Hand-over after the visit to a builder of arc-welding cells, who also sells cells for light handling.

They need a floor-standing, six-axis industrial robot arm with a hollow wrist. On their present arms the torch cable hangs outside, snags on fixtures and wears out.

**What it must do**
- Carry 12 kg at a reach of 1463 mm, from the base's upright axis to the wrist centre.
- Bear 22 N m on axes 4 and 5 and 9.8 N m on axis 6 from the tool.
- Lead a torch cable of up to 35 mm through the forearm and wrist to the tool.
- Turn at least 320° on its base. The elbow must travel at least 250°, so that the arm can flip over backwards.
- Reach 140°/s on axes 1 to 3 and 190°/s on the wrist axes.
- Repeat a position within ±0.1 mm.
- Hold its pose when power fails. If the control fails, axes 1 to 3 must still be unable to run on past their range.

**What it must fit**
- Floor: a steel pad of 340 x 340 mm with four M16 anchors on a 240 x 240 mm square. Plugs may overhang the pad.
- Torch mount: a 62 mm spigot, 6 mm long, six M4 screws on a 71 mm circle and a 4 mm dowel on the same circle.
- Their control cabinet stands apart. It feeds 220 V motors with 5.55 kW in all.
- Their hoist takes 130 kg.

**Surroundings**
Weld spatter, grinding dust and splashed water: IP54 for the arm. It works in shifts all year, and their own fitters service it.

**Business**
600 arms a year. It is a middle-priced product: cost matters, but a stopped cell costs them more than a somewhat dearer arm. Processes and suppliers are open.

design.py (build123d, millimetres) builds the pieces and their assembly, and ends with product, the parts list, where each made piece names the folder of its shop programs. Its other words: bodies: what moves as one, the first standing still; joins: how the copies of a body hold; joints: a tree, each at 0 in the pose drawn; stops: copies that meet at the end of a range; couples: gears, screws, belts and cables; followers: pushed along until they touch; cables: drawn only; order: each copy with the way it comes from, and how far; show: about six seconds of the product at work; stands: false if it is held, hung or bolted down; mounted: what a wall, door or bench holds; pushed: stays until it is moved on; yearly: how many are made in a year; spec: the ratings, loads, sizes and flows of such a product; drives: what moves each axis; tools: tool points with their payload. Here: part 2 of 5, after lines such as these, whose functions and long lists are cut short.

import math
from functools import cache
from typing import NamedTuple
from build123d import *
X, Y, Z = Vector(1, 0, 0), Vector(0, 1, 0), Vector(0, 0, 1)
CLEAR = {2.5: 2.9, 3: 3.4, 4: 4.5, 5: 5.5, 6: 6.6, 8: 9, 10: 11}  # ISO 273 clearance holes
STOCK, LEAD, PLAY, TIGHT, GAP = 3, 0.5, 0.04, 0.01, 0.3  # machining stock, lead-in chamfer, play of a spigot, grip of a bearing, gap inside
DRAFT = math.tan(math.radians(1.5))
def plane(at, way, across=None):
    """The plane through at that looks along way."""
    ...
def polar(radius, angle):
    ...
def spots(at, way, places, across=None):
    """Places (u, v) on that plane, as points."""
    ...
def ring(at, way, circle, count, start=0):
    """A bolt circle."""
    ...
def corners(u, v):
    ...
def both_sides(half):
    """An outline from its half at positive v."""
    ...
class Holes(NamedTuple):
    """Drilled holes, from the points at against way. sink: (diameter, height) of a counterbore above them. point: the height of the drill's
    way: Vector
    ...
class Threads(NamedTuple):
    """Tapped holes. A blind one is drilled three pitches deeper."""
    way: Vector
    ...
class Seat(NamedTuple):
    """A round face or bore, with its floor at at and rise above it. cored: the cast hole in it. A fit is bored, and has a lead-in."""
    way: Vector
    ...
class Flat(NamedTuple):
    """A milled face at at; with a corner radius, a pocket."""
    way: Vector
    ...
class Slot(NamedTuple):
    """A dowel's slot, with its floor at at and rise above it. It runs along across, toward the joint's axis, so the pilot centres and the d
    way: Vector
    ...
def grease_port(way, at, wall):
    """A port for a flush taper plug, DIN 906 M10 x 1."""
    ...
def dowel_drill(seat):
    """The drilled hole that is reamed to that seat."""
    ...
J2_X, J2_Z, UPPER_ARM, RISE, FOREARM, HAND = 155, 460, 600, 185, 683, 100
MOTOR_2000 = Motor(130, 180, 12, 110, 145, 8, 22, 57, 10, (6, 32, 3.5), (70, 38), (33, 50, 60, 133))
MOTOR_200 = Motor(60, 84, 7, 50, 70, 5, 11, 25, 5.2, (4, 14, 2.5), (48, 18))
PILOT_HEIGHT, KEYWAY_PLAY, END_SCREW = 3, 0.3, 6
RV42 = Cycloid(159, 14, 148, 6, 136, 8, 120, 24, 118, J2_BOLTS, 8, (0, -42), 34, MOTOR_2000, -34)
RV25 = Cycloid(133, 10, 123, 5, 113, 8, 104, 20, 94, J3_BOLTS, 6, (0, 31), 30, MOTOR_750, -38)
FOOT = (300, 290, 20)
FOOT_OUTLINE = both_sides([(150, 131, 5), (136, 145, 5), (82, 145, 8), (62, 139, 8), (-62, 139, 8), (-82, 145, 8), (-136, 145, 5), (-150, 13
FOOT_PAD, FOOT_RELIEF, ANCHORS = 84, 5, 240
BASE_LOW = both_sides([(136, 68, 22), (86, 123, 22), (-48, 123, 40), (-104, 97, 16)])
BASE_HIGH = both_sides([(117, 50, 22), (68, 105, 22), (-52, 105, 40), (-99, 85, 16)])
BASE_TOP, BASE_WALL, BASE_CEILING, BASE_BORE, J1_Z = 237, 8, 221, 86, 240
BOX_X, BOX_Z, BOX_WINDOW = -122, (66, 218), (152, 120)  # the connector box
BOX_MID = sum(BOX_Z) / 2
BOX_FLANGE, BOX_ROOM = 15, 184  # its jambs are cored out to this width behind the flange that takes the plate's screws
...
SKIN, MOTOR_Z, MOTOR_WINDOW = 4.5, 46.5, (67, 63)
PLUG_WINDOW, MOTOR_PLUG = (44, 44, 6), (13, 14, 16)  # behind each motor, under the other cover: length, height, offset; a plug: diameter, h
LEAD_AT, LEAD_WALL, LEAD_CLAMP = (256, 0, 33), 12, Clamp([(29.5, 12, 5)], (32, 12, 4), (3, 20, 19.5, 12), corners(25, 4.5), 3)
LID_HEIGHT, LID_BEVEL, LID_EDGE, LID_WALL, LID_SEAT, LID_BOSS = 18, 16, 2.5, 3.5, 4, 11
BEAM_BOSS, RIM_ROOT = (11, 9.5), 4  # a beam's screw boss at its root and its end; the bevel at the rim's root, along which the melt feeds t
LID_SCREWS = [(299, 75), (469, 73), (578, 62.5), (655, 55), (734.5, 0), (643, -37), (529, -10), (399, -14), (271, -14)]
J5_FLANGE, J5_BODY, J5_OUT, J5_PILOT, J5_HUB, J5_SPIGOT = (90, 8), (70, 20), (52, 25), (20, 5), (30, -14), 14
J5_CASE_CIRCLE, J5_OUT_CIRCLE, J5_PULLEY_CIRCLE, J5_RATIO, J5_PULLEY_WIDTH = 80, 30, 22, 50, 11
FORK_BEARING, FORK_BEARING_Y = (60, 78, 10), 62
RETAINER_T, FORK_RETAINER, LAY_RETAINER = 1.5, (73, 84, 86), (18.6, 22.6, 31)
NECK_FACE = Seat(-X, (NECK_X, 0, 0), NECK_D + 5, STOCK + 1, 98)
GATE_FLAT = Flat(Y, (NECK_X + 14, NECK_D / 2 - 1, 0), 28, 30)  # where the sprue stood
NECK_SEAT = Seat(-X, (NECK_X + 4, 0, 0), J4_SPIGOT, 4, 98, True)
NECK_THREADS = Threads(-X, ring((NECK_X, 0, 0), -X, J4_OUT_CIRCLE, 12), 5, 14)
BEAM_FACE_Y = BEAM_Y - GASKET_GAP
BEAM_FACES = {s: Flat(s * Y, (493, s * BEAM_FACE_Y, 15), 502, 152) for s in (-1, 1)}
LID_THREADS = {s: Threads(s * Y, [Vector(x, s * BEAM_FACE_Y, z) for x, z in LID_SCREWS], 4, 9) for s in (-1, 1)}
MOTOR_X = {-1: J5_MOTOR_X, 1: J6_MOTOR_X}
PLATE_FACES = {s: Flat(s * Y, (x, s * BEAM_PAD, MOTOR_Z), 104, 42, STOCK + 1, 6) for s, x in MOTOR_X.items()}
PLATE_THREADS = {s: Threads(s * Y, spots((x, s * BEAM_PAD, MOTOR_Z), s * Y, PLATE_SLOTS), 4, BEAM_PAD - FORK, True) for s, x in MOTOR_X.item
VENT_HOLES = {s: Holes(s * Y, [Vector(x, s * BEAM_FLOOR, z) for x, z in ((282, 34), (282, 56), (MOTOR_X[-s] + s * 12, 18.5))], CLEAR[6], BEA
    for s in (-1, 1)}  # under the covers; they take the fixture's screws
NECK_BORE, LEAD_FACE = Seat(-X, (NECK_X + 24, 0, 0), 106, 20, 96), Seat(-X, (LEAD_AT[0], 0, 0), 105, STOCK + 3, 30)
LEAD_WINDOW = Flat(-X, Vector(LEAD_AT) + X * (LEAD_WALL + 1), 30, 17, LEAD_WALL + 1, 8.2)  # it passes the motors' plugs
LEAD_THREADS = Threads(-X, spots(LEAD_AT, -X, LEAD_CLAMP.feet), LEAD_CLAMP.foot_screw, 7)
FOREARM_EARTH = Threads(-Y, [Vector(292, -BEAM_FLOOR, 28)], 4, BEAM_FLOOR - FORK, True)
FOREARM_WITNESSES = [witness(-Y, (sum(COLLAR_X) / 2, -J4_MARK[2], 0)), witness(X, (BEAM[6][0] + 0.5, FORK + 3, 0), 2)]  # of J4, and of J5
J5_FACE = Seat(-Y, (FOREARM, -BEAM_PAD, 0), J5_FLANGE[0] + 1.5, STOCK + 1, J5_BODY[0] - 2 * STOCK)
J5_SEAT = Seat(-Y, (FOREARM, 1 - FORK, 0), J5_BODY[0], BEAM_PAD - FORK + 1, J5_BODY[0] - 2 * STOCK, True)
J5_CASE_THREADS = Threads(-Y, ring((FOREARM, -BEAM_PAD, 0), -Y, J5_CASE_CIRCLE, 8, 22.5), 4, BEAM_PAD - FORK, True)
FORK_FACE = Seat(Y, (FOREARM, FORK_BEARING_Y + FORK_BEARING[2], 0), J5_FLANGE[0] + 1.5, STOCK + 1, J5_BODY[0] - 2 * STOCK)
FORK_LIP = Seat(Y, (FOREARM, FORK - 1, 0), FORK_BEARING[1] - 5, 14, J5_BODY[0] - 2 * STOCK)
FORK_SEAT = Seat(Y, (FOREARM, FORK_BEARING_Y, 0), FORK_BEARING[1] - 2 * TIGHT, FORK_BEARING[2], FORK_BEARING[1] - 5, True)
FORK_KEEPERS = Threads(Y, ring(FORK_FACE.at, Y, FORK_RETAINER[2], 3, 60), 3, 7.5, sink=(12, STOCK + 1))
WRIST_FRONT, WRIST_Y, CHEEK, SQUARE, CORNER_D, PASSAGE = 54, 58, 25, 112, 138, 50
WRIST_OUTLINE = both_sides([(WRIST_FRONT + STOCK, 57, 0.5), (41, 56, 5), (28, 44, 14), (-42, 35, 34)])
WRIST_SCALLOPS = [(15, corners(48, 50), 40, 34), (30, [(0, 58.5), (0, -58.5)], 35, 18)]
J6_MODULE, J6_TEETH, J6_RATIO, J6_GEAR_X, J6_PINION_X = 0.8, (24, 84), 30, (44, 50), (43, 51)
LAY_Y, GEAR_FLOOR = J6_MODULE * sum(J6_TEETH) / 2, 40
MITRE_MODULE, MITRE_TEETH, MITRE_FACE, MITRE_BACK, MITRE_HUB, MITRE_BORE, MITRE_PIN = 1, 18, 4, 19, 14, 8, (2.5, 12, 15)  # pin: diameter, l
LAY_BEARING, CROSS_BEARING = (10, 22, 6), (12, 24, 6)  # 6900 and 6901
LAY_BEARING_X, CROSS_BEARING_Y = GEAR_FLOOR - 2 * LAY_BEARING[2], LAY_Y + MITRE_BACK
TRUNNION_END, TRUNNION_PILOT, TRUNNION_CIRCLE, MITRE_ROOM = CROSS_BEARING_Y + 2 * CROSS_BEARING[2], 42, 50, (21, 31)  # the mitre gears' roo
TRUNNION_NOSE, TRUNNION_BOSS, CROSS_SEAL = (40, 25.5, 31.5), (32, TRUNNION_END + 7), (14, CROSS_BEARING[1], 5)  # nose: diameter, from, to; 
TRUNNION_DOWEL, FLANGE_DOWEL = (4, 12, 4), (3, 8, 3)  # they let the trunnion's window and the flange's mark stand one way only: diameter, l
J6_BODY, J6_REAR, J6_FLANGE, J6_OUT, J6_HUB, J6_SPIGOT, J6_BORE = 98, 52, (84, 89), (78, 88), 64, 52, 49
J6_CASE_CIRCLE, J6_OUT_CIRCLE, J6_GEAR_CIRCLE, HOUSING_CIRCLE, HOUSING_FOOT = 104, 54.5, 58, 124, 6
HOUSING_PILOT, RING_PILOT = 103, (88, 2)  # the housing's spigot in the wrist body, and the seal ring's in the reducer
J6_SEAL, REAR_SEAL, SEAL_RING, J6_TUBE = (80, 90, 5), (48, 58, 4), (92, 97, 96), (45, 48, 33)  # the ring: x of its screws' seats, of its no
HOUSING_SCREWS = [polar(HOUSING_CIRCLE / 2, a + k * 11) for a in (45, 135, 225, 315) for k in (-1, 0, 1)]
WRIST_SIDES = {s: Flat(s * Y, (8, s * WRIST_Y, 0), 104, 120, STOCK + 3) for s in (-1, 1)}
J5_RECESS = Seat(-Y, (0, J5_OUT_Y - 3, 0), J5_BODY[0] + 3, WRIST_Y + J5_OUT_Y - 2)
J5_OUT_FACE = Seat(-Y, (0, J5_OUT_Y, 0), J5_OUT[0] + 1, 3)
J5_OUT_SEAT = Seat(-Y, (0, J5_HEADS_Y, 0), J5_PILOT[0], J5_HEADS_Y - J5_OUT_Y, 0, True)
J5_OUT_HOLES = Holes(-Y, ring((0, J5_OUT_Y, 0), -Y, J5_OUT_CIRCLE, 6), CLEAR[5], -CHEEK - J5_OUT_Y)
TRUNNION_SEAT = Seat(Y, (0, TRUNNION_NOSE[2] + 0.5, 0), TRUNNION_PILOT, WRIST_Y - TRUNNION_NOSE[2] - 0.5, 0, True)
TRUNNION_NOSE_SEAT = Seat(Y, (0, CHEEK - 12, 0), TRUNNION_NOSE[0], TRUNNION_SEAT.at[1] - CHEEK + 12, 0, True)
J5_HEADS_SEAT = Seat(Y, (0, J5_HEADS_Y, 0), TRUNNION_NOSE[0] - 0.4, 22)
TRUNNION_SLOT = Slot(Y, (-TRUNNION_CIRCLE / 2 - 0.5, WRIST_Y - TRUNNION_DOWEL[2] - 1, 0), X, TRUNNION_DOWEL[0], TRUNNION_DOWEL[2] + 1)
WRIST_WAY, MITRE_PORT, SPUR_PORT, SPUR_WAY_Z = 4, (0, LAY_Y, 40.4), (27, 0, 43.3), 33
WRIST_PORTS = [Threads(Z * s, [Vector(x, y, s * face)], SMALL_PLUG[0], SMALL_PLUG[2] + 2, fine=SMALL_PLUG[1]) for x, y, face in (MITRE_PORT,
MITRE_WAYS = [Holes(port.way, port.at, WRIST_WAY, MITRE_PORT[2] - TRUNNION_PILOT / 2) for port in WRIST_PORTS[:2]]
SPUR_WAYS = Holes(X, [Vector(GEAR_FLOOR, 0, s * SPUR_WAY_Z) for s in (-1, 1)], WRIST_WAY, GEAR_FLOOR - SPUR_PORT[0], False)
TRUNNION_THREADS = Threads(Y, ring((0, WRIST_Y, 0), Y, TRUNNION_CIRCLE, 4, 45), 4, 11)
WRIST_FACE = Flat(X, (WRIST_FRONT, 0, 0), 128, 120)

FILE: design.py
J6_SEAT = Seat(X, (J6_REAR - 0.5, 0, 0), HOUSING_PILOT, WRIST_FRONT - J6_REAR + 0.5, PASSAGE - 8, True)  # neither housing nor reducer reaches its floor
GEAR_ROOM = Seat(X, (GEAR_FLOOR, 0, 0), 72, J6_REAR - GEAR_FLOOR + 1, PASSAGE - 8)
REAR_SEAL_SEAT = Seat(X, (GEAR_FLOOR - REAR_SEAL[2] - 0.5, 0, 0), REAR_SEAL[1], REAR_SEAL[2] + 0.5, PASSAGE - 8, True)
PINION_POCKET = Flat(X, (GEAR_FLOOR, LAY_Y, 0), 23.5, 42, WRIST_FRONT - GEAR_FLOOR + 1, 5)
PASSAGE_BORE = Seat(X, (12, 0, 0), PASSAGE - 1, GEAR_FLOOR - 11, PASSAGE - 8)
LAY_SEAT = Seat(X, (LAY_BEARING_X, LAY_Y, 0), LAY_BEARING[1] - TIGHT, 2 * LAY_BEARING[2], 0, True)
LAY_HOLE = Seat(X, (17, LAY_Y, 0), 20, LAY_BEARING_X - 16)
LAY_KEEPERS = Threads(X, ring((GEAR_FLOOR, LAY_Y, 0), X, LAY_RETAINER[2], 2, 90), 3, 7.5)
HOUSING_THREADS = Threads(X, spots((WRIST_FRONT, 0, 0), X, HOUSING_SCREWS), 4, 8)


# ---- Features that the pieces share
def outline(points, inset=0.0, at=Plane.XY):
    """A closed outline through the corners (u, v, radius), which run anticlockwise, moved in by inset."""
    places, arcs = [Vector(u, v) for u, v, _ in points], []
    for k, place in enumerate(places):
        a, b = (place - places[k - 1]).normalized(), (places[(k + 1) % len(places)] - place).normalized()
        turn = math.atan2(a.cross(b).Z, a.dot(b))
        corner = place + Z.cross(a + b) * (inset / (1 + a.dot(b)))
        leg = max(points[k][2] - inset * math.copysign(1, turn), 0.5) * math.tan(abs(turn) / 2)
        arcs.append(Edge.make_tangent_arc(corner - a * leg, a, corner + b * leg))
    lines = [Edge.make_line(arc @ 1, arcs[(k + 1) % len(arcs)] @ 0) for k, arc in enumerate(arcs)]
    return at * Wire([edge for pair in zip(arcs, lines) for edge in pair])


def drafted(points, levels, at=Plane.XZ):
    """That outline through the levels (y, inset), or (height, inset) on another plane."""
    sign = -1 if at == Plane.XZ else 1
    return Solid.make_loft([outline(points, inset, at.offset(sign * level)) for level, inset in levels], True)


def block(length, width, radius):
    return [(u, v, radius) for u, v in corners(length / 2, width / 2)]


def obround(length, width, at=Plane.XY):
    u, r = (length - width) / 2, width / 2
    ends = [Edge.make_three_point_arc((s * u, -s * r), (s * (u + r), 0), (s * u, s * r)) for s in (1, -1)]
    return at * Wire([ends[0], Edge.make_line(ends[0] @ 1, ends[1] @ 0), ends[1], Edge.make_line(ends[1] @ 1, ends[0] @ 0)])


def boss(at, way, d, length, end_d=None):
    """A cylinder or cone that starts at at."""
    if end_d is None or end_d == d:
        return Solid.make_cylinder(d / 2, length, plane(at, way))
    return Solid.make_cone(d / 2, end_d / 2, length, plane(at, way))


def section(profile):
    """The corners (radius, z) of a turned profile given as (diameter, z) or (diameter, z, chamfer)."""
    places, out = [Vector(p[0] / 2, p[1]) for p in profile], []
    for k, place in enumerate(places):
        sides = (places[k - 1], places[(k + 1) % len(places)])
        out += [place + (side - place).normalized() * profile[k][2] for side in sides] if len(profile[k]) > 2 else [place]
    return [(round(p.X, 4), round(p.Y, 4)) for p in out]


def turned(profile, at=(0, 0, 0), way=Z):
    """That profile revolved about the line through at."""
    face = Face(Wire.make_polygon([(r, 0, z) for r, z in section(profile)]))
    return Solid.revolve(face, 360, Axis.Z).transform_shape(plane(at, way).reverse_transform)


def band(inner, outer, low, high):
    return turned([(inner, low), (outer, low), (outer, high), (inner, high)])


def machine(*features):
    """Cuts the faces, seats, holes and threads out of the piece that is being built."""
    for f in features:
        if isinstance(f, Flat):
            rim = outline(block(f.length, f.width, f.radius or 0.5), at=plane(f.at, f.way, f.across))
            add(Solid.extrude(Face(rim), f.way * f.rise), mode=Mode.SUBTRACT)
        elif isinstance(f, Slot):
            (length, width), at = f.size, plane(f.at, f.way, f.across)
            levels = [(0, 0), (f.rise - f.lead, 0), (f.rise + 1, 2 * f.lead + 2)] if f.lead else [(0, 0), (f.rise + 1, 0)]
            add(Solid.make_loft([obround(length + grow, width + grow, at.offset(z)) for z, grow in levels], True), mode=Mode.SUBTRACT)
        elif isinstance(f, Seat):
            mouth = [(f.d, f.rise - LEAD), (f.d + 2 * LEAD, f.rise)] if f.fit else [(f.d, f.rise)]
            add(turned([(0, 0), (f.d, 0), *mouth, (0, f.rise)], f.at, f.way), mode=Mode.SUBTRACT)
        else:
            core = f.d - f.pitch if isinstance(f, Threads) else f.d
            floor = f.depth + (3 * f.pitch if isinstance(f, Threads) else 0)
            end = [(0, -f.depth - 1), (f.d, -f.depth - 1)] if f.through else [(0, -floor - f.point * core), (core, -floor)]
            step = [(core, -f.depth), (f.d, -f.depth)] if core < f.d and not f.through else []
            top = [(f.d, 0), (f.sink[0], 0), f.sink, (0, f.sink[1])] if f.sink else [(f.d, 1), (0, 1)]
            add([turned(end + step + top, at, f.way) for at in f.at], mode=Mode.SUBTRACT)


# ---- Base: a hollow grey iron casting
@cache
def base_body():
    with BuildPart() as body:
        add(drafted(FOOT_OUTLINE, [(FOOT_RELIEF, 0), (FOOT[2] - 2, 0.6), (FOOT[2], 2.5)], Plane.XY))
        add(Solid.make_loft([outline(BASE_LOW, at=Plane.XY.offset(FOOT[2])), outline(BASE_HIGH, at=Plane.XY.offset(BASE_TOP))], True))
        root = [e for e in body.edges().filter_by_position(Axis.Z, FOOT[2] - 0.1, FOOT[2] + 0.1) if e.distance_to(outline(BASE_LOW, at=Plane.XY.offset(FOOT[2]))) < 0.01]
        fillet(root, 5)
        fillet(body.edges().group_by(Axis.Z)[-1], 3)
        for pad in FOOT_PADS:
            levels, middle = [(-STOCK, 1), (FOOT_RELIEF, 0)], [v + math.copysign(FOOT_PAD / 2, v) for v in pad.at[:2]]
            add(drafted(FOOT_OUTLINE, levels, Plane.XY) & drafted(block(2 * FOOT_PAD, 2 * FOOT_PAD, 24), levels, Plane((*middle, 0))))
        add(Solid.make_loft([outline(BOX_LOW, at=Plane.XY.offset(BOX_Z[0])), outline(BOX_HIGH, at=Plane.XY.offset(BOX_Z[1]))], True))
        add(Solid.make_loft([outline(both_sides([(front, half, 5), (108, half + 6, 2)]), at=Plane.XY.offset(z)) for z, front, half in NOSE_LUG], True))
        for s in (-1, 1):
            add(drafted(block(*NOSE_EAR[:2], 3), [(BASE_TOP - 1, 0), (NOSE_EAR[2], 0.4)], Plane((NOSE_EAR_AT[0], s * NOSE_EAR_AT[1], 0))))
        add(drafted(block(ZERO_PLATE[0] + 8, 18, 3), [(BOX_Z[1] - 10, -1), (ZERO_LUG[2] + STOCK, 0.5)], Plane((ZERO_LUG[0] - 1, ZERO_LUG[1], 0))))
        add(boss((0, 0, BASE_TOP - 5), Z, J1_PILOT + 3, J1_Z + 2 + STOCK - BASE_TOP + 5, J1_PILOT))
    return body.part


@cache
def base_room():
    with BuildPart() as room:
        add(Solid.make_loft([outline(BASE_LOW, BASE_WALL - 2, Plane.XY.offset(-2 * STOCK)), outline(BASE_HIGH, BASE_WALL - 1, Plane.XY.offset(BASE_CEILING))], True))
        fillet(room.edges().group_by(Axis.Z)[-1], 5)
        add(Solid.extrude(Face(outline(block(*BOX_WINDOW, 10), at=plane((-70, 0, BOX_MID), -X))), X * (BOX_X + 60)))
        add(drafted(block(BOX_ROOM, BOX_WINDOW[1], 5), [(-50, 0), (-3, 0), (0, 3)], plane((BOX_X + BOX_FLANGE, 0, BOX_MID), -X)))
        add(boss((0, 0, BASE_CEILING - 10), Z, BASE_BORE, 40))
        add(Solid.make_loft([outline(both_sides([(FOOT[0] / 2, half, 2), (rear, half, 8)]), at=Plane.XY.offset(z)) for z, rear, half in STOP_PAD], True), mode=Mode.SUBTRACT)
    return room.part


def make_base():
    with BuildPart() as base:
        add(base_body())
        add(base_room(), mode=Mode.SUBTRACT)
        add(drafted(BASE_LOW, [(-STOCK, -REBATE[0]), (REBATE[1], -REBATE[0])], Plane.XY), mode=Mode.SUBTRACT)
        machine(*FOOT_PADS, ANCHOR_HOLES, *[dowel_drill(seat)._replace(d=seat.d) for seat in FOOT_DOWELS], FLOOR_THREADS, *J1_CARRIER_SPOTS, BASE_EARTH)
        machine(J1_BOSS_FACE, J1_CARRIER_SEAT, J1_DOWEL_SLOT, J1_CARRIER_HOLES, NOSE_FACE, NOSE_THREADS, J1_ZERO_FACE, J1_ZERO_THREAD)
        machine(BOX_FACE, BOX_THREADS, STOP_POCKET, SEAT_POCKET, SEAT_THREADS, PIVOT_HOLE, J1_INLET, *J1_GREASE_WAYS)
    return base.part


# ---- Turret: a ductile iron casting, the J1 gear case below and the J2 plate above
def scoop(grow=0.0):
    x, y, z, _ = SCOOP
    return drafted([(x, z, 16), (x + 150, z, 16), (x + 150, z + 110, 16), (x, z + 110, 16)], [(y + grow, -grow), (y - 80, -grow)])


@cache
def turret_body():
    near, far = UPRIGHT_Y
    with BuildPart() as body:
        add(turned(TURRET_PROFILE))
        add(scoop(), mode=Mode.SUBTRACT)
        add(drafted(UPRIGHT, [(near, 3), (near + 3, 0), (far - 3, 0), (far, 3)]))
        fillet(body.edges(Select.NEW), 3)
        width, low = TAIL_LUG
        for angle, reach in TAIL_LUGS:
            add(drafted(block(reach - 82, width, 4), [(low, 0), (DRUM_TOP - 1, 1)], Plane((*polar(reach / 2 + 41, angle), 0), x_dir=(*polar(1, angle), 0), z_dir=Z)))
            fillet(body.edges(Select.NEW), 3)
        add(drafted(GUSSET, [(far - 6, 0), (GUSSET_Y - 3, 0), (GUSSET_Y, 2)]))
        add(drafted(GUSSET_POCKET, [(far, 1), (GUSSET_Y + 1, -0.5)]), mode=Mode.SUBTRACT)
        add(boss((J2_X, near + 1, J2_Z), -Y, RV42.d + 5, near + 1 - J2_SEAT_Y + STOCK))
        add(drafted(block(MOTOR_PAD - 2, MOTOR_PAD - 2, 14), [(far - 1, 0), (J2_MOTOR_Y + STOCK, 0.5)], Plane.XZ.shift_origin((J2_X, 0, J2_Z)).rotated((180, 0, 0))))
        add(drafted(block(MOTOR_PAD, MOTOR_PAD - 6, 16), [(TURRET_PARTING, -1), (J1_MOTOR_Z + STOCK, 0.5)], Plane((0, J1_MOTOR_Y + 3, 0))))
        add(boss((0, J1_MOTOR_Y, PINION_FLOOR - 8), Z, PINION_ROOM + 12, TURRET_PARTING - PINION_FLOOR + 9, PINION_ROOM + 18))
        for at in BUFFER_PLANES:
            add(drafted([(u + BUFFER[0] + BUFFER_LUG[0] / 2, v, r) for u, v, r in block(*BUFFER_LUG[:2], 3)], [(-20, 0), (BUFFER_LUG[2], 0)], at))
        add(boss(LOOP_CLIP_THREAD.at[0] - Z * 20, Z, 13.5, 22, 12.5))
        add(drafted(PLUG_CLAMP.rim, [(DECK_TOP - J1_MOTOR_Z - 1, -1.2), (STOCK, -0.8)], PLUG_PLANE))
        add(drafted(UPSTAND, [(UPSTAND_Y[0], 0), (UPSTAND_Y[1], 0)]))
        add(drafted(block(30, ZERO_PLATE[0] + 2, 3), [(J2_ZERO[2] - 10, 0), (J2_ZERO[2] + STOCK, 0.5)], Plane((J2_ZERO[0], J2_ZERO[1] + 2.5, 0))))
        for x in SIDE_PADS:
            add(drafted([(x + u, SIDE_PAD_Z + v, r) for u, v, r in block(34, 24, 6)], [(SIDE_PAD_Y, 1), (-90, -1)]))
        add(drafted([(-94, -112, 3), (-56, SIDE_PAD_Y + 2, 3), (52, SIDE_PAD_Y + 2, 3), (60, -85, 3), (-60, -80, 3)],
            [(SIDE_PAD_Z + 2, 0.4), (SIDE_PAD_Z + 7, 0)], Plane.XY))
        add(drafted(block(28, DECK_RIB[1], 2), [(DRUM_TOP - 1, 0), (DECK_TOP - 1, 1)], Plane((*polar(96, DECK_RIB[0]), 0), x_dir=(*polar(1, DECK_RIB[0]), 0), z_dir=Z)))
        add(drafted(block(34, J1_DOG[1], 3), [(SKIRT_Z - STOCK, 0), (TURRET_PARTING, -1.5)], Plane((17 - J1_DOG[0], 0, 0))))
    return body.part


@cache
def turret_rooms():
    with BuildPart() as gear_case:
        add(turned([(0, SKIRT_Z - 2 * STOCK), (TURRET_ROOM, SKIRT_Z - 2 * STOCK), (TURRET_ROOM, 306), (204, 322), (204, TURRET_CEILING, 5),
            (J1_TUBE_HOLE, TURRET_CEILING), (J1_TUBE_HOLE, DECK_LIP_Z), (DECK_HOLE, DECK_LIP_Z, 2), (DECK_HOLE, J1_MOTOR_Z + 8), (0, J1_MOTOR_Z + 8)]))
        add(scoop(SCOOP[3]) - boss((0, 0, 0), Z, TURRET_ROOM - 6, DECK_TOP), mode=Mode.SUBTRACT)
        add(turned([(0, PINION_FLOOR), (PINION_ROOM, PINION_FLOOR, 4), (PINION_ROOM, J1_MOTOR_Z + 8), (0, J1_MOTOR_Z + 8)], (0, J1_MOTOR_Y, 0)))
    step = -J2_SEAT_Y - RV42.rear_length - 2
    return gear_case.part, turned([(0, 20), (J2_MOTOR_SEAT.cored, 20), (J2_MOTOR_SEAT.cored, step), (RV42.rear + 4, step), (RV42.rear + 4, 70), (0, 70)],
        (J2_X, 0, J2_Z), -Y)

def make_turret():
    with BuildPart() as turret:
        add(turret_body())
        add(turret_rooms(), mode=Mode.SUBTRACT)
        machine(LUG_EYES, TOP_EYE, GUSSET_HOLE, SKIRT_FACE, J1_CASE_SEAT, J1_CASE_THREADS, J1_SEAL_FACE, J1_SEAL_SEAT)
        machine(*PLUG_FACES, PLUG_THREADS, TURRET_EARTH, J1_OUTLET, J2_OUTLET, J1_WITNESS, LOOP_CLIP_THREAD)
        machine(J1_MOTOR_FACE, J1_MOTOR_SEAT, J1_MOTOR_THREADS, J2_ZERO_FACE, J2_ZERO_THREAD)
        machine(J2_FACE, J2_CASE_SEAT, J2_CASE_THREADS, J2_STOP_THREADS, BRACKET_FACE, BRACKET_THREADS, SIDE_THREADS)
        machine(J2_MOTOR_FACE, J2_MOTOR_SEAT, J2_MOTOR_THREADS)
    return turret.part


# ---- Upper arm: a hollow aluminium casting that bows outward
def arm_outline(y, share, inset=0.0):
    side = [Vector(wide + (narrow - wide) * share - inset, y, z) for z, wide, narrow in ARM_ROWS]
    other = [Vector(-p.X, y, p.Z) for p in side[::-1]]
    along = [p.Z for p in side]
    return Wire([
        Edge.make_spline(side, [Z, Z], parameters=along, scale=False),
        Edge.make_three_point_arc(side[-1], (0, y, UPPER_ARM + side[-1].X), other[0]),
        Edge.make_spline(other, [-Z, -Z], parameters=[UPPER_ARM - z for z in along[::-1]], scale=False),
        Edge.make_three_point_arc(other[-1], (0, y, -side[0].X), side[0])])


@cache
def arm_body():
    with BuildPart() as body:
        add(Solid.make_loft([arm_outline(*level) for level in ARM_LEVELS]))
        with BuildSketch(Plane.YZ):
            with BuildLine():
                bow = Spline(*[(y, z) for z, y in ARM_BOW])
                Polyline(bow @ 1, (ARM_CREST - 9, ARM_BOW[-1][0]), (ARM_CREST - 9, ARM_BOW[0][0]), bow @ 0)
            make_face()
        extrude(amount=100, both=True, mode=Mode.SUBTRACT)
        add(Solid.make_loft([arm_outline(ARM_WIDEST, 0), arm_outline(ARM_FACE, 0, 4)], True))
        start, end, width, height = J2_DOG  # the stop dogs
        inner, outer = STOP_RADIUS - width / 2, STOP_RADIUS + width / 2
        sector = [(*polar(r, a), 3) for r, a in ((inner, start), (outer, start), (outer + 2, (start + end) / 2), (outer, end), (inner, end))]
        add(drafted(sector, [(ARM_FACE - 1, 0), (ARM_FACE + height, height * DRAFT)]))
        with BuildSketch(plane((0, ARM_FACE - 1, UPPER_ARM), -Y)):
            SlotArc(Edge.make_circle(J3_DOG[0], start_angle=J3_DOG_ENDS[1], end_angle=J3_DOG_ENDS[0] + 360), J3_DOG[1])
        extrude(amount=-J3_DOG[2] - 1, taper=2)
        for x, z, width in NOTCHES:
            add(drafted([(x + 15 + u, z + v, r) for u, v, r in block(30, width, 4)], [(POCKET_FLOOR, 0), (ARM_CREST, -1.5)]), mode=Mode.SUBTRACT)
        pad = [(J3_ZERO[0] - 3 + u, UPPER_ARM + v, r) for u, v, r in block(2 * STOCK + 6, 30, 2)]
        add(drafted(pad, [(J3_ZERO[1] - 16, 0.5), (ARM_WIDEST, 0), (J3_ZERO[1] + 11, 0.5)]))
    return body.part


@cache
def arm_room():
    floor = ARM_FACE - ARM_WALL
    with BuildPart() as room:
        add(Solid.make_loft([outline([(wide - 3, floor, 6), (3 - wide, floor, 6), (-wide, -116, 20), (-narrow, y, 5), (narrow, y, 5), (wide, -116, 20)],
            at=Plane.XY.offset(z)) for z, wide, narrow, y in ARM_ROOM], True))
        add(drafted(DOG_PAD, [(floor + 1, -8), (floor - DOG_PAD_T, 0)]), mode=Mode.SUBTRACT)
        for pocket in (SHOULDER_POCKET, ELBOW_POCKET):
            add(drafted(pocket, [(POCKET_FLOOR - 2, 2), (POCKET_FLOOR - 4, 0), (ARM_CREST - 4, -1.5)]))
        add(drafted([(-20, 55, 4), (20, 55, 4), (20, 95, 4), (-20, 95, 4)], [(POCKET_FLOOR - 8, 0), (-166, 2)]))
        for at in HARNESS_HOLES:
            add(boss(at - Y * (ARM_WALL + 3), Y, HARNESS_HOLE, ARM_WALL + 6))
    return room.part


def make_upper_arm():
    with BuildPart() as arm:
        add(arm_body())
        add(arm_room(), mode=Mode.SUBTRACT)
        machine(J2_RECESS, J3_RECESS, J2_OUT_SEAT, J3_OUT_SEAT, J2_BOLT_HOLES, J3_BOLT_HOLES, DRAIN_HOLES, HARNESS_THREADS, ARM_EARTH, J2_WITNESS)
        machine(J2_FLOOR, J3_FLOOR, J2_INLET, J3_CAP_SEAT, J3_CAP_THREADS, *CLAMP_THREADS, GUARD_THREADS)
        machine(J3_ZERO_FACE, J3_ZERO_THREAD, *ARM_SLOTS)
    return arm.part


# ---- Elbow: an aluminium casting of the J3 barrel, a ribbed web and the J4 drum with its belt case
# The blends between them are drawn as edges, which the pattern maker rounds
def belt_case(inset, at):
    """The outline round the drum and the J4 motor's pulley, about J4."""
    big, small = DRUM_D[0] / 2 - inset, LOBE_R - inset
    lean = math.degrees(math.acos((big - small) / J4_BELT.span))
    hub = Vector(*polar(J4_BELT.span, J4_MOTOR_ANGLE))
    a, b, c = [Vector(*polar(big, J4_MOTOR_ANGLE + turn)) for turn in (lean, 180, -lean)]
    d, e, f = [hub + Vector(*polar(small, J4_MOTOR_ANGLE + turn)) for turn in (-lean, 0, lean)]
    return Face(at * Wire([Edge.make_three_point_arc(a, b, c), Edge.make_line(c, d), Edge.make_three_point_arc(d, e, f), Edge.make_line(f, a)]))


@cache
def elbow_body():
    face, rear = J3_SEAT_Y, DRUM_X[0] - STOCK
    with BuildPart() as body:
        add(drafted(WEB, [(face, 1.2), (0, -0.4), (WEB_Y, 0)]))
        add(drafted(WEB_BEAD, [(face + 1, -0.2), (face - BEAD_HEIGHT, 0.2)]))
        add(boss((GROMMET_AT[0], face, GROMMET_AT[1]), -Y, GROMMET_RIM[0], GROMMET_RIM[2], GROMMET_RIM[1]))
        add(turned([(0, LOBE_X + STOCK), (DRUM_D[0], LOBE_X + STOCK), (DRUM_D[1], DRUM_X[1]), (0, DRUM_X[1])], (0, 0, RISE), X))
        add(drafted([(BULKHEAD[0], 108, 2), (DRUM_X[1] - 3, 108, 2), (DRUM_X[1] - 3, 126, 2), (BULKHEAD[0], 126, 2)], [(-47, 0), (0, 0)]))  # fills the wedge under the drum
        extrude(belt_case(0, plane((rear, 0, RISE), X)), amount=LOBE_X + STOCK - rear, dir=X)
        (back, front, width, top), foot = DRUM_PAD, RISE + DRUM_D[1] / 2 - 3
        pad = [(back - 5, foot, 1), (front + 9, foot, 1), (front, top - 8, 8), (front, top, 2), (back, top, 2), (back, top - 6, 6)]  # it flares into the drum
        add(drafted(pad, [(-width / 2, 0.6), (0, 0), (width / 2, 0.6)]))
        add(turned([(0, -BARREL_END), (BARREL_D - 2, -BARREL_END, 2), (BARREL_D + 0.5, 0), (BARREL_D - 3, -face), (RV25.d + 4, -face),
            (RV25.d + 3, STOCK - face), (0, STOCK - face)], (0, 0, 0), -Y))
        shelf = [(SHELF[0], SHELF_Z[0], 2), (-20, SHELF_Z[0] - 8, 3), (SHELF[1], SHELF_Z[0], 2), (SHELF[1], SHELF_Z[1], 2), (18, SHELF_Z[1], 1),
            (12, SHELF_Z[1] + STOCK, 1), (SHELF[0], SHELF_Z[1] + STOCK, 1)]
        add(drafted(shelf, [(face + 1, 1.2), (0, 0), (SHELF_Y, 0.6)]))
        add(boss(Vector(SPARE_STOP) + Y * SPARE_THREAD.depth, -Y, SLEEVE[0] + 0.5, SPARE_THREAD.depth + 2, SLEEVE[0]))
        add(boss((CLIP_POST[0], SHELF_Y - 2, CLIP_POST[2]), Y, 14, CLIP_POST[1] - SHELF_Y + 4, 12))
        for x, z in COVER_POSTS:
            add(boss((x, WEB_Y - 2, z), Y, 17, COVER_Y - WEB_Y + 2, 14))
        for z in (RISE, RISE - 16):  # zero marks of J4
            add(drafted([(DRUM_X[1] - 6 + u, z + v, r) for u, v, r in block(J4_MARK[0], 8, 1.5)], [(-J4_MARK[2], 0.4), (-74, 0)]))
        for pocket in WEB_POCKETS:
            add(drafted(pocket, [(face - 1, -0.3), (face + 4, 0.5)]), mode=Mode.SUBTRACT)
    return body.part


@cache
def elbow_rooms():
    near, far = J3_SEAT_Y + WEB_WALL, WEB_Y - WEB_WALL
    rib, rib_y, rib_t = CHANNEL_RIBS
    with BuildPart() as channel:
        add(drafted(CHANNEL, [(near, 2), (near + 2, 0), (far - 2, 0), (far, 2)]))
        add(drafted(rib, [(rib_y - rib_t / 2, 0), (rib_y + rib_t / 2, 0)]), mode=Mode.SUBTRACT)
        add(drafted([(60, 17, 1), (98, 17, 1), (99, 22, 1), (60, 22, 1)], [(rib_y, 0), (far + 1, 0)]), mode=Mode.SUBTRACT)
    with BuildPart() as drum:
        front, bore = BULKHEAD[1] + STOCK, J4_SEAT.cored
        add(turned([(0, LOBE_X - 12), (DRUM_ROOM[0] - 1, LOBE_X - 12), (DRUM_ROOM[0] - 2, BULKHEAD[0], 3), (bore, BULKHEAD[0]), (bore, front),
            (DRUM_ROOM[1], front, 3), (DRUM_ROOM[1], DRUM_X[1] + 5), (0, DRUM_X[1] + 5)], (0, 0, RISE), X))
        extrude(belt_case(LOBE_WALL, plane((DRUM_X[0] + DRUM_LIP[1], 0, RISE), X)), amount=LOBE_X - 8 - DRUM_X[0] - DRUM_LIP[1], dir=X)
        extrude(belt_case(DRUM_LIP[0], plane((DRUM_X[0] - 2 * STOCK, 0, RISE), X)), amount=DRUM_LIP[1] + 2 * STOCK + 1, dir=X)
        add(boss((LOBE_X - 10, *J4_MOTOR), X, 55, 10 + 2 * STOCK))
    pocket, floor, bore = -J3_SEAT_Y - RV25.rear_length - 1.5, -J3_MOTOR_Y - STOCK, J3_MOTOR_SEAT.cored
    barrel = turned([(0, -SHELF_Y - 3), (BARREL_ROOM + 1, -SHELF_Y - 3), (BARREL_ROOM - 1, floor, 3), (bore, floor), (bore, pocket), (RV25.rear + 3, pocket),
        (RV25.rear + 3, 2 * STOCK - J3_SEAT_Y), (0, 2 * STOCK - J3_SEAT_Y)], (0, 0, 0), -Y)
    return channel.part, drum.part, barrel, boss((GROMMET_AT[0], J3_SEAT_Y - 7, GROMMET_AT[1]), Y, GROMMET_HOLE, WEB_Y - J3_SEAT_Y + 12)


def make_elbow():
    with BuildPart() as elbow:
        add(elbow_body())
        add(elbow_rooms(), mode=Mode.SUBTRACT)
        machine(J3_FACE, J3_CASE_SEAT, J3_CASE_THREADS, J3_STOP_THREAD, SPARE_THREAD, GROMMET_FACE, GROMMET_SEAT, J3_OUTLET, J3_WITNESS)
        machine(J3_MOTOR_FACE, J3_MOTOR_SEAT, J3_MOTOR_THREADS, POST_THREADS, CLIP_THREAD, SHELF_FACE, SHELF_THREADS, J4_WITNESS, ELBOW_EARTH)
        machine(J4_FACE, J4_SEAT, LOBE_FACE, *TIP_ROOMS, J4_PLATE_THREADS, DRUM_FACE, DRUM_SEAT, DRUM_THREADS, J4_FIXED_HOLES)
    return elbow.part


# ---- Forearm: an arched, forked aluminium casting; the motors lie in the arch and a belt runs in each beam
def cone(rows, grow=0.0):
    return Solid.make_loft([Wire.make_circle(r + grow, plane((x, 0, z), X, -Z)) for x, z, r in rows], True)


def fork_slot(grow=0.0):
    return drafted(FORK_SLOT, [(-80, -grow), (110, -grow)], Plane.XY)


@cache
def forearm_body():
    edge = BEAM_FACE_Y + STOCK
    with BuildPart() as body:
        add(drafted(BEAM, [(-edge, 0), (0, -edge * DRAFT), (edge, 0)]))
        add(cone(HAUNCH))
        add(turned([(0, NECK_X - STOCK), (NECK_D, NECK_X - STOCK), (NECK_D, COLLAR_X[0]), (COLLAR_D, COLLAR_X[0]), (COLLAR_D, COLLAR_X[1], 1.5),
            (0, COLLAR_X[1])], (0, 0, 0), X))
        fillet(body.edges(Select.NEW), 4)
        add(drafted(KEEL, [(-KEEL_Y, KEEL_Y * DRAFT), (0, 0), (KEEL_Y, KEEL_Y * DRAFT)]))
        for z in (0, -16):  # zero marks of J4
            add(drafted([(sum(COLLAR_X) / 2 + u, z + v, r) for u, v, r in block(J4_MARK[0] - 2, 8, 1.5)], [(-J4_MARK[2], 0.4), (-72, 0)]))
    return body.part


@cache
def belt_pocket(side):
    with BuildPart() as pocket:
        add(drafted(BEAM, [(side * BEAM_FLOOR, RIM + RIM_ROOT), (side * (BEAM_FLOOR + RIM_ROOT), RIM), (side * (BEAM_Y + 2 * STOCK), RIM - 0.5)]))
        for x, z in LID_SCREWS:
            add(boss((x, side * (BEAM_FLOOR - 1), z), side * Y, BEAM_BOSS[0], BEAM_Y - BEAM_FLOOR + 8, BEAM_BOSS[1]), mode=Mode.SUBTRACT)
        top = (FORK_FACE.at[1] if side > 0 else BEAM_PAD) + STOCK
        add(boss((FOREARM, side * (BEAM_FLOOR - 1), 0), side * Y, J5_FLANGE[0] + 2, top - BEAM_FLOOR + 1, J5_FLANGE[0]), mode=Mode.SUBTRACT)
        for at in FORK_KEEPERS.at * (side > 0):
            add(boss((at.X, BEAM_FLOOR - 1, at.Z), Y, 11, top - BEAM_FLOOR + 1, 10), mode=Mode.SUBTRACT)
        pad = [(MOTOR_X[side] + u, MOTOR_Z + v, r) for u, v, r in block(98, 36, 6)]
        add(drafted(pad, [(side * (BEAM_FLOOR - 1), -0.5), (side * (BEAM_PAD + STOCK), 0)]), mode=Mode.SUBTRACT)
        add(drafted([(MOTOR_X[side] + u, MOTOR_Z + v, r) for u, v, r in block(*MOTOR_WINDOW, 4)], [(side * (FORK - 2), 0), (side * (BEAM_PAD + 2 * STOCK), 0)]))
        window = [(MOTOR_X[-side] + side * PLUG_WINDOW[2] + u, MOTOR_Z + v, r) for u, v, r in block(*PLUG_WINDOW[:2], 6)]
        add(drafted(window, [(side * (FORK - 2), 0), (side * (BEAM_FLOOR + 2), 0)]))
        add(boss((FOREARM, side * (FORK - 2), 0), side * Y, J5_SEAT.cored, 20))
    return pocket.part


@cache
def forearm_rooms():
    with BuildPart() as way:
        add([cone(TROUGH), cone(NECK_ROOM)])
        add(fork_slot())
        rear, front = [Vector(x, 0, z) for x, z, _ in (BEAM[8], BEAM[7])]
        top = Plane(rear - (front - rear) * (rear.X / (front - rear).X), x_dir=front - rear, z_dir=(front - rear).cross(Y))
        add(drafted([(u / top.x_dir.X, v, r) for u, v, r in FORK_SLOT], [(-FORK_BEVEL, 1), (FORK_BEVEL, 1 - 2 * FORK_BEVEL)], top))
        angle, width, depth, reach = NOSE_NOTCH
        x, z, radius = BEAM[6]
        for side in (-1, 1):
            along = X.rotate(Axis.Y, side * angle)
            at = Plane(Vector(x - radius, 0, side * (z + radius)) + along * (radius + width / 2 - depth), x_dir=along, z_dir=-Y)
            add(drafted(block(width, width, 2), [(-reach, 0), (reach, 0)], at))
        add(drafted(TROUGH_LIP, [(-70, 0), (-24, 0)], Plane.XY))
    with BuildPart() as motors:
        add(drafted(BEAM, [(-FORK, SKIN - 0.5), (FORK, SKIN - 0.5)]))
        with Locations((SLOT_X + 12, 0, 0)):
            Box(400, 200, 300, align=(Align.MIN, Align.CENTER, Align.CENTER), mode=Mode.SUBTRACT)
        add([cone(TROUGH, SKIN), fork_slot(SKIN)], mode=Mode.SUBTRACT)
        split(bisect_by=Plane.YZ.offset(LEAD_AT[0] + LEAD_WALL))
    return way.part, motors.part, belt_pocket(-1), belt_pocket(1)


def make_forearm():
    with BuildPart() as forearm:
        add(forearm_body())
        for room in forearm_rooms():
            add(room, mode=Mode.SUBTRACT)
        machine(GATE_FLAT, NECK_FACE, NECK_SEAT, NECK_THREADS, NECK_BORE, LEAD_FACE, LEAD_WINDOW, LEAD_THREADS, FOREARM_EARTH, *FOREARM_WITNESSES)
        for side in (-1, 1):
            machine(VENT_HOLES[side], BEAM_FACES[side], LID_THREADS[side], PLATE_FACES[side], PLATE_THREADS[side])
        machine(J5_FACE, J5_SEAT, J5_CASE_THREADS, FORK_FACE, FORK_LIP, FORK_SEAT, FORK_KEEPERS)
    return forearm.part


# ---- Side covers: bevelled aluminium castings, each on a flat gasket
@cache
def lid_body(side):
    return drafted(BEAM, [(side * (BEAM_Y - 2), 0), (side * (BEAM_Y + LID_EDGE), 0.3), (side * (BEAM_Y + LID_HEIGHT - 1), LID_BEVEL - 1.5),
        (side * (BEAM_Y + LID_HEIGHT), LID_BEVEL + 1)])


@cache
def lid_room(side):
    with BuildPart() as room:
        add(drafted(BEAM, [(side * (BEAM_Y - 4), RIM), (side * (BEAM_Y + 1), RIM + 0.3), (side * (BEAM_Y + LID_HEIGHT - LID_WALL), LID_BEVEL + 1.5)]))
        for x, z in LID_SCREWS:
            add(boss((x, side * (BEAM_Y - 5), z), side * Y, LID_BOSS, LID_HEIGHT + 5, LID_BOSS + 3), mode=Mode.SUBTRACT)
    return room.part


LID_FACES = {s: f._replace(way=-s * Y, at=Vector(f.at) + s * Y * GASKET_GAP) for s, f in BEAM_FACES.items()}

LID_HOLES = {s: Holes(s * Y, [p + s * Y * (GASKET_GAP + LID_SEAT) for p in LID_THREADS[s].at], CLEAR[4], LID_SEAT, sink=(8, LID_HEIGHT - LID_SEAT)) for s in (-1, 1)}


def side_cover(side):
    with BuildPart() as cover:
        add(lid_body(side))
        add(lid_room(side), mode=Mode.SUBTRACT)
        machine(LID_FACES[side], LID_HOLES[side])
    return cover.part


def make_right_side_cover():
    return side_cover(-1)


def make_left_side_cover():
    return side_cover(1)


# ---- Wrist body: an aluminium casting with two cheeks, open behind for the torch cable
@cache
def wrist_casting():
    front, back = WRIST_FRONT + STOCK, WRIST_OUTLINE[3][0] - 1
    with BuildPart() as body:
        add(drafted(WRIST_OUTLINE, [(-WRIST_Y - 6, 0), (WRIST_Y + 6, 0)]))
        add(boss((back, 0, 0), X, CORNER_D - 6, front - back + 1, CORNER_D), mode=Mode.INTERSECT)
        add(drafted(block(2 * WRIST_Y + 4, 2 * SQUARE, 1), [(back, 0), (front + 1, -2)], Plane.YZ), mode=Mode.INTERSECT)
        add(drafted(both_sides([(18, CHEEK - 1, 8), (back - 5, CHEEK + 0.5, 1)]), [(-SQUARE, 0), (SQUARE, 0)], Plane.XY), mode=Mode.SUBTRACT)
        add(boss((10, 0, 0), X, PASSAGE - 4, front - 9, PASSAGE - 7), mode=Mode.SUBTRACT)
        for d, places, floor, length in WRIST_SCALLOPS:
            add([boss(at, -X, d, length, d + 2 * DRAFT * length) for at in spots((floor, 0, 0), X, places)], mode=Mode.SUBTRACT)
    return body.part


def make_wrist_body():
    with BuildPart() as wrist:
        add(wrist_casting())
        machine(WRIST_FACE, J6_SEAT, GEAR_ROOM, PINION_POCKET, PASSAGE_BORE, REAR_SEAL_SEAT, LAY_SEAT, LAY_HOLE, LAY_KEEPERS, HOUSING_THREADS)
        machine(WRIST_SIDES[-1], J5_RECESS, J5_OUT_FACE, J5_OUT_SEAT, J5_OUT_HOLES)
        machine(WRIST_SIDES[1], TRUNNION_SEAT, TRUNNION_NOSE_SEAT, J5_HEADS_SEAT, TRUNNION_THREADS, TRUNNION_SLOT, *WRIST_PORTS, *MITRE_WAYS, SPUR_WAYS)
    return wrist.part


# ---- Gears and pulleys
def flank(module, teeth, radius):
    """Half the angle that an involute tooth takes at that radius, in degrees."""
    base, involute = module * teeth / 2 * math.cos(math.radians(20)), lambda a: math.tan(a) - a
    return math.degrees((math.pi / 2 - BACKLASH) / teeth + involute(math.radians(20)) - involute(math.acos(min(base / radius, 1))))


def gear_face(module, teeth, z):
    """An involute gear of 20 degrees, with a tooth on x."""
    pitch = module * teeth / 2
    radii, edges = (pitch - 1.25 * module, pitch, pitch + module), []
    for k in range(teeth):
        rise, fall, following = [[Vector(*polar(r, 360 * n / teeth + side * flank(module, teeth, r)), z) for r in radii] for n, side in ((k, -1), (k, 1), (k + 1, -1))]
        edges += [Edge.make_three_point_arc(*rise), Edge.make_line(rise[-1], fall[-1]), Edge.make_three_point_arc(*fall[::-1]), Edge.make_line(fall[0], following[0])]
    return Face(Wire(edges))


def teeth_cut(module, teeth, low, high):
    """What the hob takes from a blank."""
    blank = Face(Wire.make_circle(module * (teeth / 2 + 2), Plane.XY.offset(low)), [gear_face(module, teeth, low).outer_wire()])
    return Solid.extrude(blank, Z * (high - low))


def pulley_d(pitch, teeth):
    return round(pitch * teeth / math.pi - 2 * HTD[pitch][0], 2)


def pulley_face(pitch, teeth, z):
    """An HTD pulley with a groove on x: round roots, flanks that flare, and rounded tips."""
    _, _, width, depth, flare, tip = HTD[pitch]
    radius, along, into = pulley_d(pitch, teeth) / 2, Vector(*polar(1, flare)), Vector(*polar(1, flare + 90))
    root = Vector(radius - depth + width / 2, 0) + into * (width / 2)
    hub = root + into * tip
    hub += along * (math.sqrt(hub.dot(along) ** 2 - hub.length ** 2 + (radius - tip) ** 2) - hub.dot(along))
    flank = [root, hub - into * tip, hub + (hub.normalized() - into).normalized() * tip, hub.normalized() * radius]
    groove = [Vector(p.X, -p.Y) for p in flank[::-1]] + [X * (radius - depth)] + flank + [Vector(*polar(radius, 180 / teeth))]
    points, edges = [p.rotate(Axis.Z, 360 * k / teeth) + Z * z for k in range(teeth + 1) for p in groove], []
    for k in range(0, teeth * len(groove), len(groove)):
        edges += [Edge.make_three_point_arc(*points[k + n:k + n + 3]) if n in (0, 3, 6, 8) else Edge.make_line(*points[k + n:k + n + 2]) for n in (0, 2, 3, 5, 6, 8)]
    return Face(Wire(edges))


def toothed(pitch, teeth, low, high):
    return Solid.extrude(pulley_face(pitch, teeth, low), Z * (high - low))


def keyway_top(motor):
    return motor.shaft / 2 + motor.key[0] - motor.key[2] + KEYWAY_PLAY


def keyway(motor, low, high):
    """A hub's keyway to DIN 6885, on x."""
    return Solid.make_box(keyway_top(motor), motor.key[0], high - low, Plane((0, -motor.key[0] / 2, low)))


def key_slot(motor, middle, height):
    """The key, or its slot in the shaft."""
    width, length, depth = motor.key
    with BuildSketch(plane((motor.shaft / 2 - depth, 0, middle), X, Z)) as slot:
        SlotOverall(length, width)
    return Solid.extrude(slot.sketch.face(), X * height)


def key_middle(motor):
    return (motor.shoulder + motor.reach) / 2


# J1 gears. The pinion's z is the motor's
J1_GEAR_D, J1_PINION_END = J1_MODULE * (J1_TEETH[1] + 2), MOTOR_2000.reach + 1
J1_GEAR_PROFILE = [(J1_GEAR_BORE, 0, LEAD), (J1_GEAR_D, 0), (J1_GEAR_D, J1_GEAR_WIDTH), (J1_GEAR_BORE, J1_GEAR_WIDTH, LEAD)]
J1_GEAR_HOLES = Holes(Z, ring((0, 0, J1_GEAR_WIDTH), Z, J1_GEAR_CIRCLE, 6), CLEAR[5], J1_GEAR_WIDTH)
J1_PINION_D, J1_PINION_TEETH = J1_MODULE * (J1_TEETH[0] + 2), (J1_PINION_END - J1_PINION_WIDTH, J1_PINION_END)
J1_PINION_PROFILE = [(MOTOR_2000.shaft, MOTOR_2000.shoulder, LEAD), (38, MOTOR_2000.shoulder, 1), (38, J1_PINION_TEETH[0]), (J1_PINION_D, J1_PINION_TEETH[0]),
    (J1_PINION_D, J1_PINION_END), (MOTOR_2000.shaft, J1_PINION_END, LEAD)]
END_WASHER = (CLEAR[END_SCREW], 30, 4)


def make_j1_centre_gear():
    with BuildPart() as gear:
        add(turned(J1_GEAR_PROFILE))
        add(teeth_cut(J1_MODULE, J1_TEETH[1], -1, J1_GEAR_WIDTH + 1), mode=Mode.SUBTRACT)
        machine(J1_GEAR_HOLES)
    return gear.part


def make_j1_pinion():
    with BuildPart() as pinion:
        add(turned(J1_PINION_PROFILE))
        add(teeth_cut(J1_MODULE, J1_TEETH[0], J1_PINION_TEETH[0], J1_PINION_END + 1), mode=Mode.SUBTRACT)
        add(keyway(MOTOR_2000, 0, J1_PINION_END + 1), mode=Mode.SUBTRACT)
    return pinion.part


# The two large pulleys: z = 0 is the face that lies on the reducer's input
J4_PULLEY_D, J5_PULLEY_D = pulley_d(5, J4_BELT.large), pulley_d(3, J5_BELT.large)
J4_PULLEY_PROFILE = [(J4_BORE + 4, 0, LEAD), (J4_HUB[0] - 1, 0, LEAD), (J4_HUB[0] - 1, J4_PULLEY[0] - J4_PULLEY[1]), (J4_PULLEY_D + 1, J4_PULLEY[0] - J4_PULLEY[1]),
    (J4_PULLEY_D + 1, J4_PULLEY[0]), (J4_BORE + 4, J4_PULLEY[0], LEAD)]
J4_PULLEY_HOLES = Holes(Z, ring((0, 0, J4_PULLEY[0]), Z, J4_PULLEY_CIRCLE, 6), CLEAR[3], J4_PULLEY[0])
J5_PULLEY_PROFILE = [(J5_SPIGOT, 0, LEAD), (J5_PULLEY_D + 1, 0), (J5_PULLEY_D + 1, J5_PULLEY_WIDTH), (J5_SPIGOT, J5_PULLEY_WIDTH, LEAD)]
J5_PULLEY_HOLES = Holes(Z, ring((0, 0, J5_PULLEY_WIDTH), Z, J5_PULLEY_CIRCLE, 4), CLEAR[3], J5_PULLEY_WIDTH)


def make_j4_pulley():
    with BuildPart() as pulley:
        add(toothed(J4_BELT.pitch, J4_BELT.large, -1, J4_PULLEY[0] + 1))
        add(turned(J4_PULLEY_PROFILE), mode=Mode.INTERSECT)
        machine(J4_PULLEY_HOLES)
    return pulley.part


def make_j5_pulley():
    with BuildPart() as pulley:
        add(toothed(J5_BELT.pitch, J5_BELT.large, -1, J5_PULLEY_WIDTH + 1))
        add(turned(J5_PULLEY_PROFILE), mode=Mode.INTERSECT)
        machine(J5_PULLEY_HOLES)
    return pulley.part


# J6 train: z is counted from the mitre gears' apex
J6_GEAR_D, J6_PINION_D = [J6_MODULE * (teeth + 2) for teeth in J6_TEETH[::-1]]
J6_GEAR_PROFILE = [(J6_SPIGOT, J6_GEAR_X[0], 0.3), (J6_GEAR_D, J6_GEAR_X[0]), (J6_GEAR_D, J6_GEAR_X[1]), (J6_SPIGOT, J6_GEAR_X[1], 0.3)]
J6_GEAR_HOLES = Holes(Z, ring((0, 0, J6_GEAR_X[1]), Z, J6_GEAR_CIRCLE, 6), CLEAR[2.5], J6_GEAR_X[1] - J6_GEAR_X[0])
MITRE_END = [(0, 9), (MITRE_BORE - 0.02, 9, LEAD), (MITRE_BORE - 0.02, MITRE_BACK)]
LAYSHAFT_PROFILE = MITRE_END + [(LAY_BEARING[0] + TIGHT, MITRE_BACK, 0.3), (LAY_BEARING[0] + TIGHT, GEAR_FLOOR), (13, GEAR_FLOOR), (13, J6_PINION_X[0]),
    (J6_PINION_D, J6_PINION_X[0]), (J6_PINION_D, J6_PINION_X[1]), (0, J6_PINION_X[1])]
SPACER_PROFILE = [(LAY_BEARING[0] + 0.1, 0), (13, 0, 0.3), (13, LAY_BEARING_X - MITRE_BACK, 0.3), (LAY_BEARING[0] + 0.1, LAY_BEARING_X - MITRE_BACK)]  # it backs the layshaft's mitre gear
CROSS_SHOULDER, PIN_HOLE = TRUNNION_END - LAY_Y, Holes(X, [Vector(MITRE_HUB / 2, 0, MITRE_PIN[2])], MITRE_PIN[0], MITRE_HUB)
CROSS_COLLAR, CROSS_END = CROSS_SHOULDER + PULLEY_HUB, CROSS_SHOULDER + MOTOR_200.reach - MOTOR_200.shoulder  # the collar is the seal's track; its pulley has no hub
CROSS_KEY, CROSS_KEYED = (CROSS_COLLAR + CROSS_END) / 2, MOTOR_200._replace(key=(4, 10, 2.5))  # its end has the motor's sizes, and a shorter key
CROSS_SHAFT_PROFILE = MITRE_END + [(CROSS_BEARING[0] + TIGHT, MITRE_BACK, 0.3), (CROSS_BEARING[0] + TIGHT, CROSS_SHOULDER), (CROSS_SEAL[0], CROSS_SHOULDER),
    (CROSS_SEAL[0], CROSS_COLLAR, LEAD), (MOTOR_200.shaft - 0.02, CROSS_COLLAR), (MOTOR_200.shaft - 0.02, CROSS_END, LEAD), (0, CROSS_END)]


def make_j6_gear():
    with BuildPart() as gear:
        add(turned(J6_GEAR_PROFILE))
        add(teeth_cut(J6_MODULE, J6_TEETH[1], J6_GEAR_X[0] - 1, J6_GEAR_X[1] + 1), mode=Mode.SUBTRACT)
        machine(J6_GEAR_HOLES)
    return gear.part


def make_layshaft():
    with BuildPart() as shaft:
        add(turned(LAYSHAFT_PROFILE))
        add(teeth_cut(J6_MODULE, J6_TEETH[0], J6_PINION_X[0], J6_PINION_X[1] + 1), mode=Mode.SUBTRACT)
        machine(PIN_HOLE)
    return shaft.part


def make_cross_shaft():
    with BuildPart() as shaft:
        add(turned(CROSS_SHAFT_PROFILE))
        add(key_slot(CROSS_KEYED, CROSS_KEY, 6), mode=Mode.SUBTRACT)
        machine(PIN_HOLE)
    return shaft.part


# ---- Turned pieces
def turned_piece(profile, *features):
    with BuildPart() as piece:
        add(turned(profile))
        machine(*features)
    return piece.part


END_WASHER_PROFILE = [(END_WASHER[0], 0), (END_WASHER[1], 0, 0.3), (*END_WASHER[1:], LEAD), END_WASHER[::2]]
J1_TUBE_PROFILE = [(J1_TUBE[0], 0, 1), (J1_TUBE_FLANGE[0] - PLAY, 0, LEAD), (J1_TUBE_FLANGE[0] - PLAY, J1_TUBE_FLANGE[1], LEAD),
    (J1_BORE - PLAY, J1_TUBE_FLANGE[1]), (J1_BORE - PLAY, J1_TUBE_COLLAR, LEAD), (J1_TUBE[1], J1_TUBE_COLLAR), (J1_TUBE[1], J1_TUBE[2], 1.2), (J1_TUBE[0], J1_TUBE[2], 1)]
J1_TUBE_RING, J3_CAP_RING = (J1_BORE, (J1_TUBE_FLANGE[1] + J1_TUBE_COLLAR) / 2), (J3_CAP[2], -J3_CAP[3] / 2)  # the bore that an O-ring seals, and its z
J1_TUBE_HOLES = Holes(Z, ring((0, 0, J1_TUBE_FLANGE[1]), Z, J1_TUBE_CIRCLE + 1, 4, 45), CLEAR[3], J1_TUBE_FLANGE[1])
J4_TUBE_PROFILE = [(J4_TUBE[0], -J4_TUBE_FLANGE[1], 1), (J4_TUBE_FLANGE[0], -J4_TUBE_FLANGE[1], LEAD), (J4_TUBE_FLANGE[0], 0), (J4_TUBE_PILOT - PLAY, 0),
    (J4_TUBE_PILOT - PLAY, DRUM_COVER_T, LEAD), (J4_TUBE[1], DRUM_COVER_T), (J4_TUBE[1], J4_TUBE[2], LEAD), (J4_TUBE[0], J4_TUBE[2], 1)]
J4_TUBE_HOLES, J4_TUBE_RING = Holes(-Z, spots((0, 0, -J4_TUBE_FLANGE[1]), Z, J4_TUBE_SCREWS), CLEAR[4], J4_TUBE_FLANGE[1]), (J4_TUBE_PILOT, DRUM_COVER_T / 2)
CONDUIT_PROFILE = [(CONDUIT[0], -CONDUIT[2], 1), (CONDUIT[1], -CONDUIT[2], LEAD), (CONDUIT[1], -J4_TUBE_FLANGE[1]), (J4_TUBE_FLANGE[0], -J4_TUBE_FLANGE[1], LEAD),
    (J4_TUBE_FLANGE[0], 0), (J4_TUBE[0] - 2 * PLAY, 0), (J4_TUBE[0] - 2 * PLAY, CONDUIT_SPIGOT, LEAD), (CONDUIT[1], CONDUIT_SPIGOT), (CONDUIT[1], CONDUIT[3], LEAD),
    (CONDUIT[0], CONDUIT[3], 1)]
J3_CAP_PROFILE = [(0, -J3_CAP[3]), (J3_CAP[2] - PLAY, -J3_CAP[3], LEAD), (J3_CAP[2] - PLAY, 0), (J3_CAP[0], 0), (J3_CAP[0], J3_CAP[1], LEAD), (0, J3_CAP[1])]
J3_CAP_HOLES = Holes(Z, ring((0, 0, 4), Z, J3_CAP_CIRCLE, 6, 30), CLEAR[3], 4, sink=(6, J3_CAP[1] - 3))
J3_INLET = grease_port(Z, (0, 0, J3_CAP[1]), J3_CAP[1] + J3_CAP[3])
GROMMET_PROFILE = [(28, -GROMMET[2], 1.5), (GROMMET[1] + 2 * TIGHT, -GROMMET[2], 1), (GROMMET[1] + 2 * TIGHT, 0), (GROMMET[0], 0), (GROMMET[0], 3, 1),
    (46, 3, 1), (44, -9), (28, -9, 1.5)]  # the seat is knurled
FORK_SHOULDER = FORK_BEARING_Y + FORK_BEARING[2]
TRUNNION_PROFILE = [(0, TRUNNION_NOSE[1]), (TRUNNION_NOSE[0] - 2 * PLAY, TRUNNION_NOSE[1], LEAD), (TRUNNION_NOSE[0] - 2 * PLAY, TRUNNION_SEAT.at[1] + 0.5),
    (TRUNNION_PILOT - PLAY, TRUNNION_SEAT.at[1] + 0.5, LEAD), (TRUNNION_PILOT - PLAY, WRIST_Y), (FORK_BEARING[0] + 2 * TIGHT, WRIST_Y, LEAD),
    (FORK_BEARING[0] + 2 * TIGHT, FORK_SHOULDER), (FORK_BEARING[0] + 4, FORK_SHOULDER), (FORK_BEARING[0] + 4, TRUNNION_END, 0.3), (TRUNNION_BOSS[0], TRUNNION_END),
    (*TRUNNION_BOSS, 0.3), (CROSS_BEARING[1] - TIGHT, TRUNNION_BOSS[1], LEAD), (CROSS_BEARING[1] - TIGHT, CROSS_BEARING_Y), (MITRE_ROOM[0], CROSS_BEARING_Y),
    MITRE_ROOM, (0, MITRE_ROOM[1])]
TRUNNION_SPACER_PROFILE = [(FORK_BEARING[0] + 0.1, WRIST_Y), (FORK_BEARING[0] + 5, WRIST_Y, 0.3), (FORK_BEARING[0] + 5, FORK_BEARING_Y, 0.3),
    (FORK_BEARING[0] + 0.1, FORK_BEARING_Y)]
TRUNNION_HOLES = Holes(Z, ring((0, 0, TRUNNION_END), Z, TRUNNION_CIRCLE, 4, 45), CLEAR[4], TRUNNION_END - WRIST_Y)
TRUNNION_DOWEL_SEAT = Seat(Z, (TRUNNION_SLOT.at[0], 0, WRIST_Y), TRUNNION_DOWEL[0], TRUNNION_END - WRIST_Y)
TRUNNION_WINDOW = Seat(X, (0, 0, LAY_Y), MITRE_ROOM[0] - 0.5, TRUNNION_PILOT / 2 + 1)
TRUNNION_WAY = Holes(Y, [Vector(0, TRUNNION_PILOT / 2, LAY_Y)], WRIST_WAY, TRUNNION_PILOT)  # in line with the wrist body's grease ways
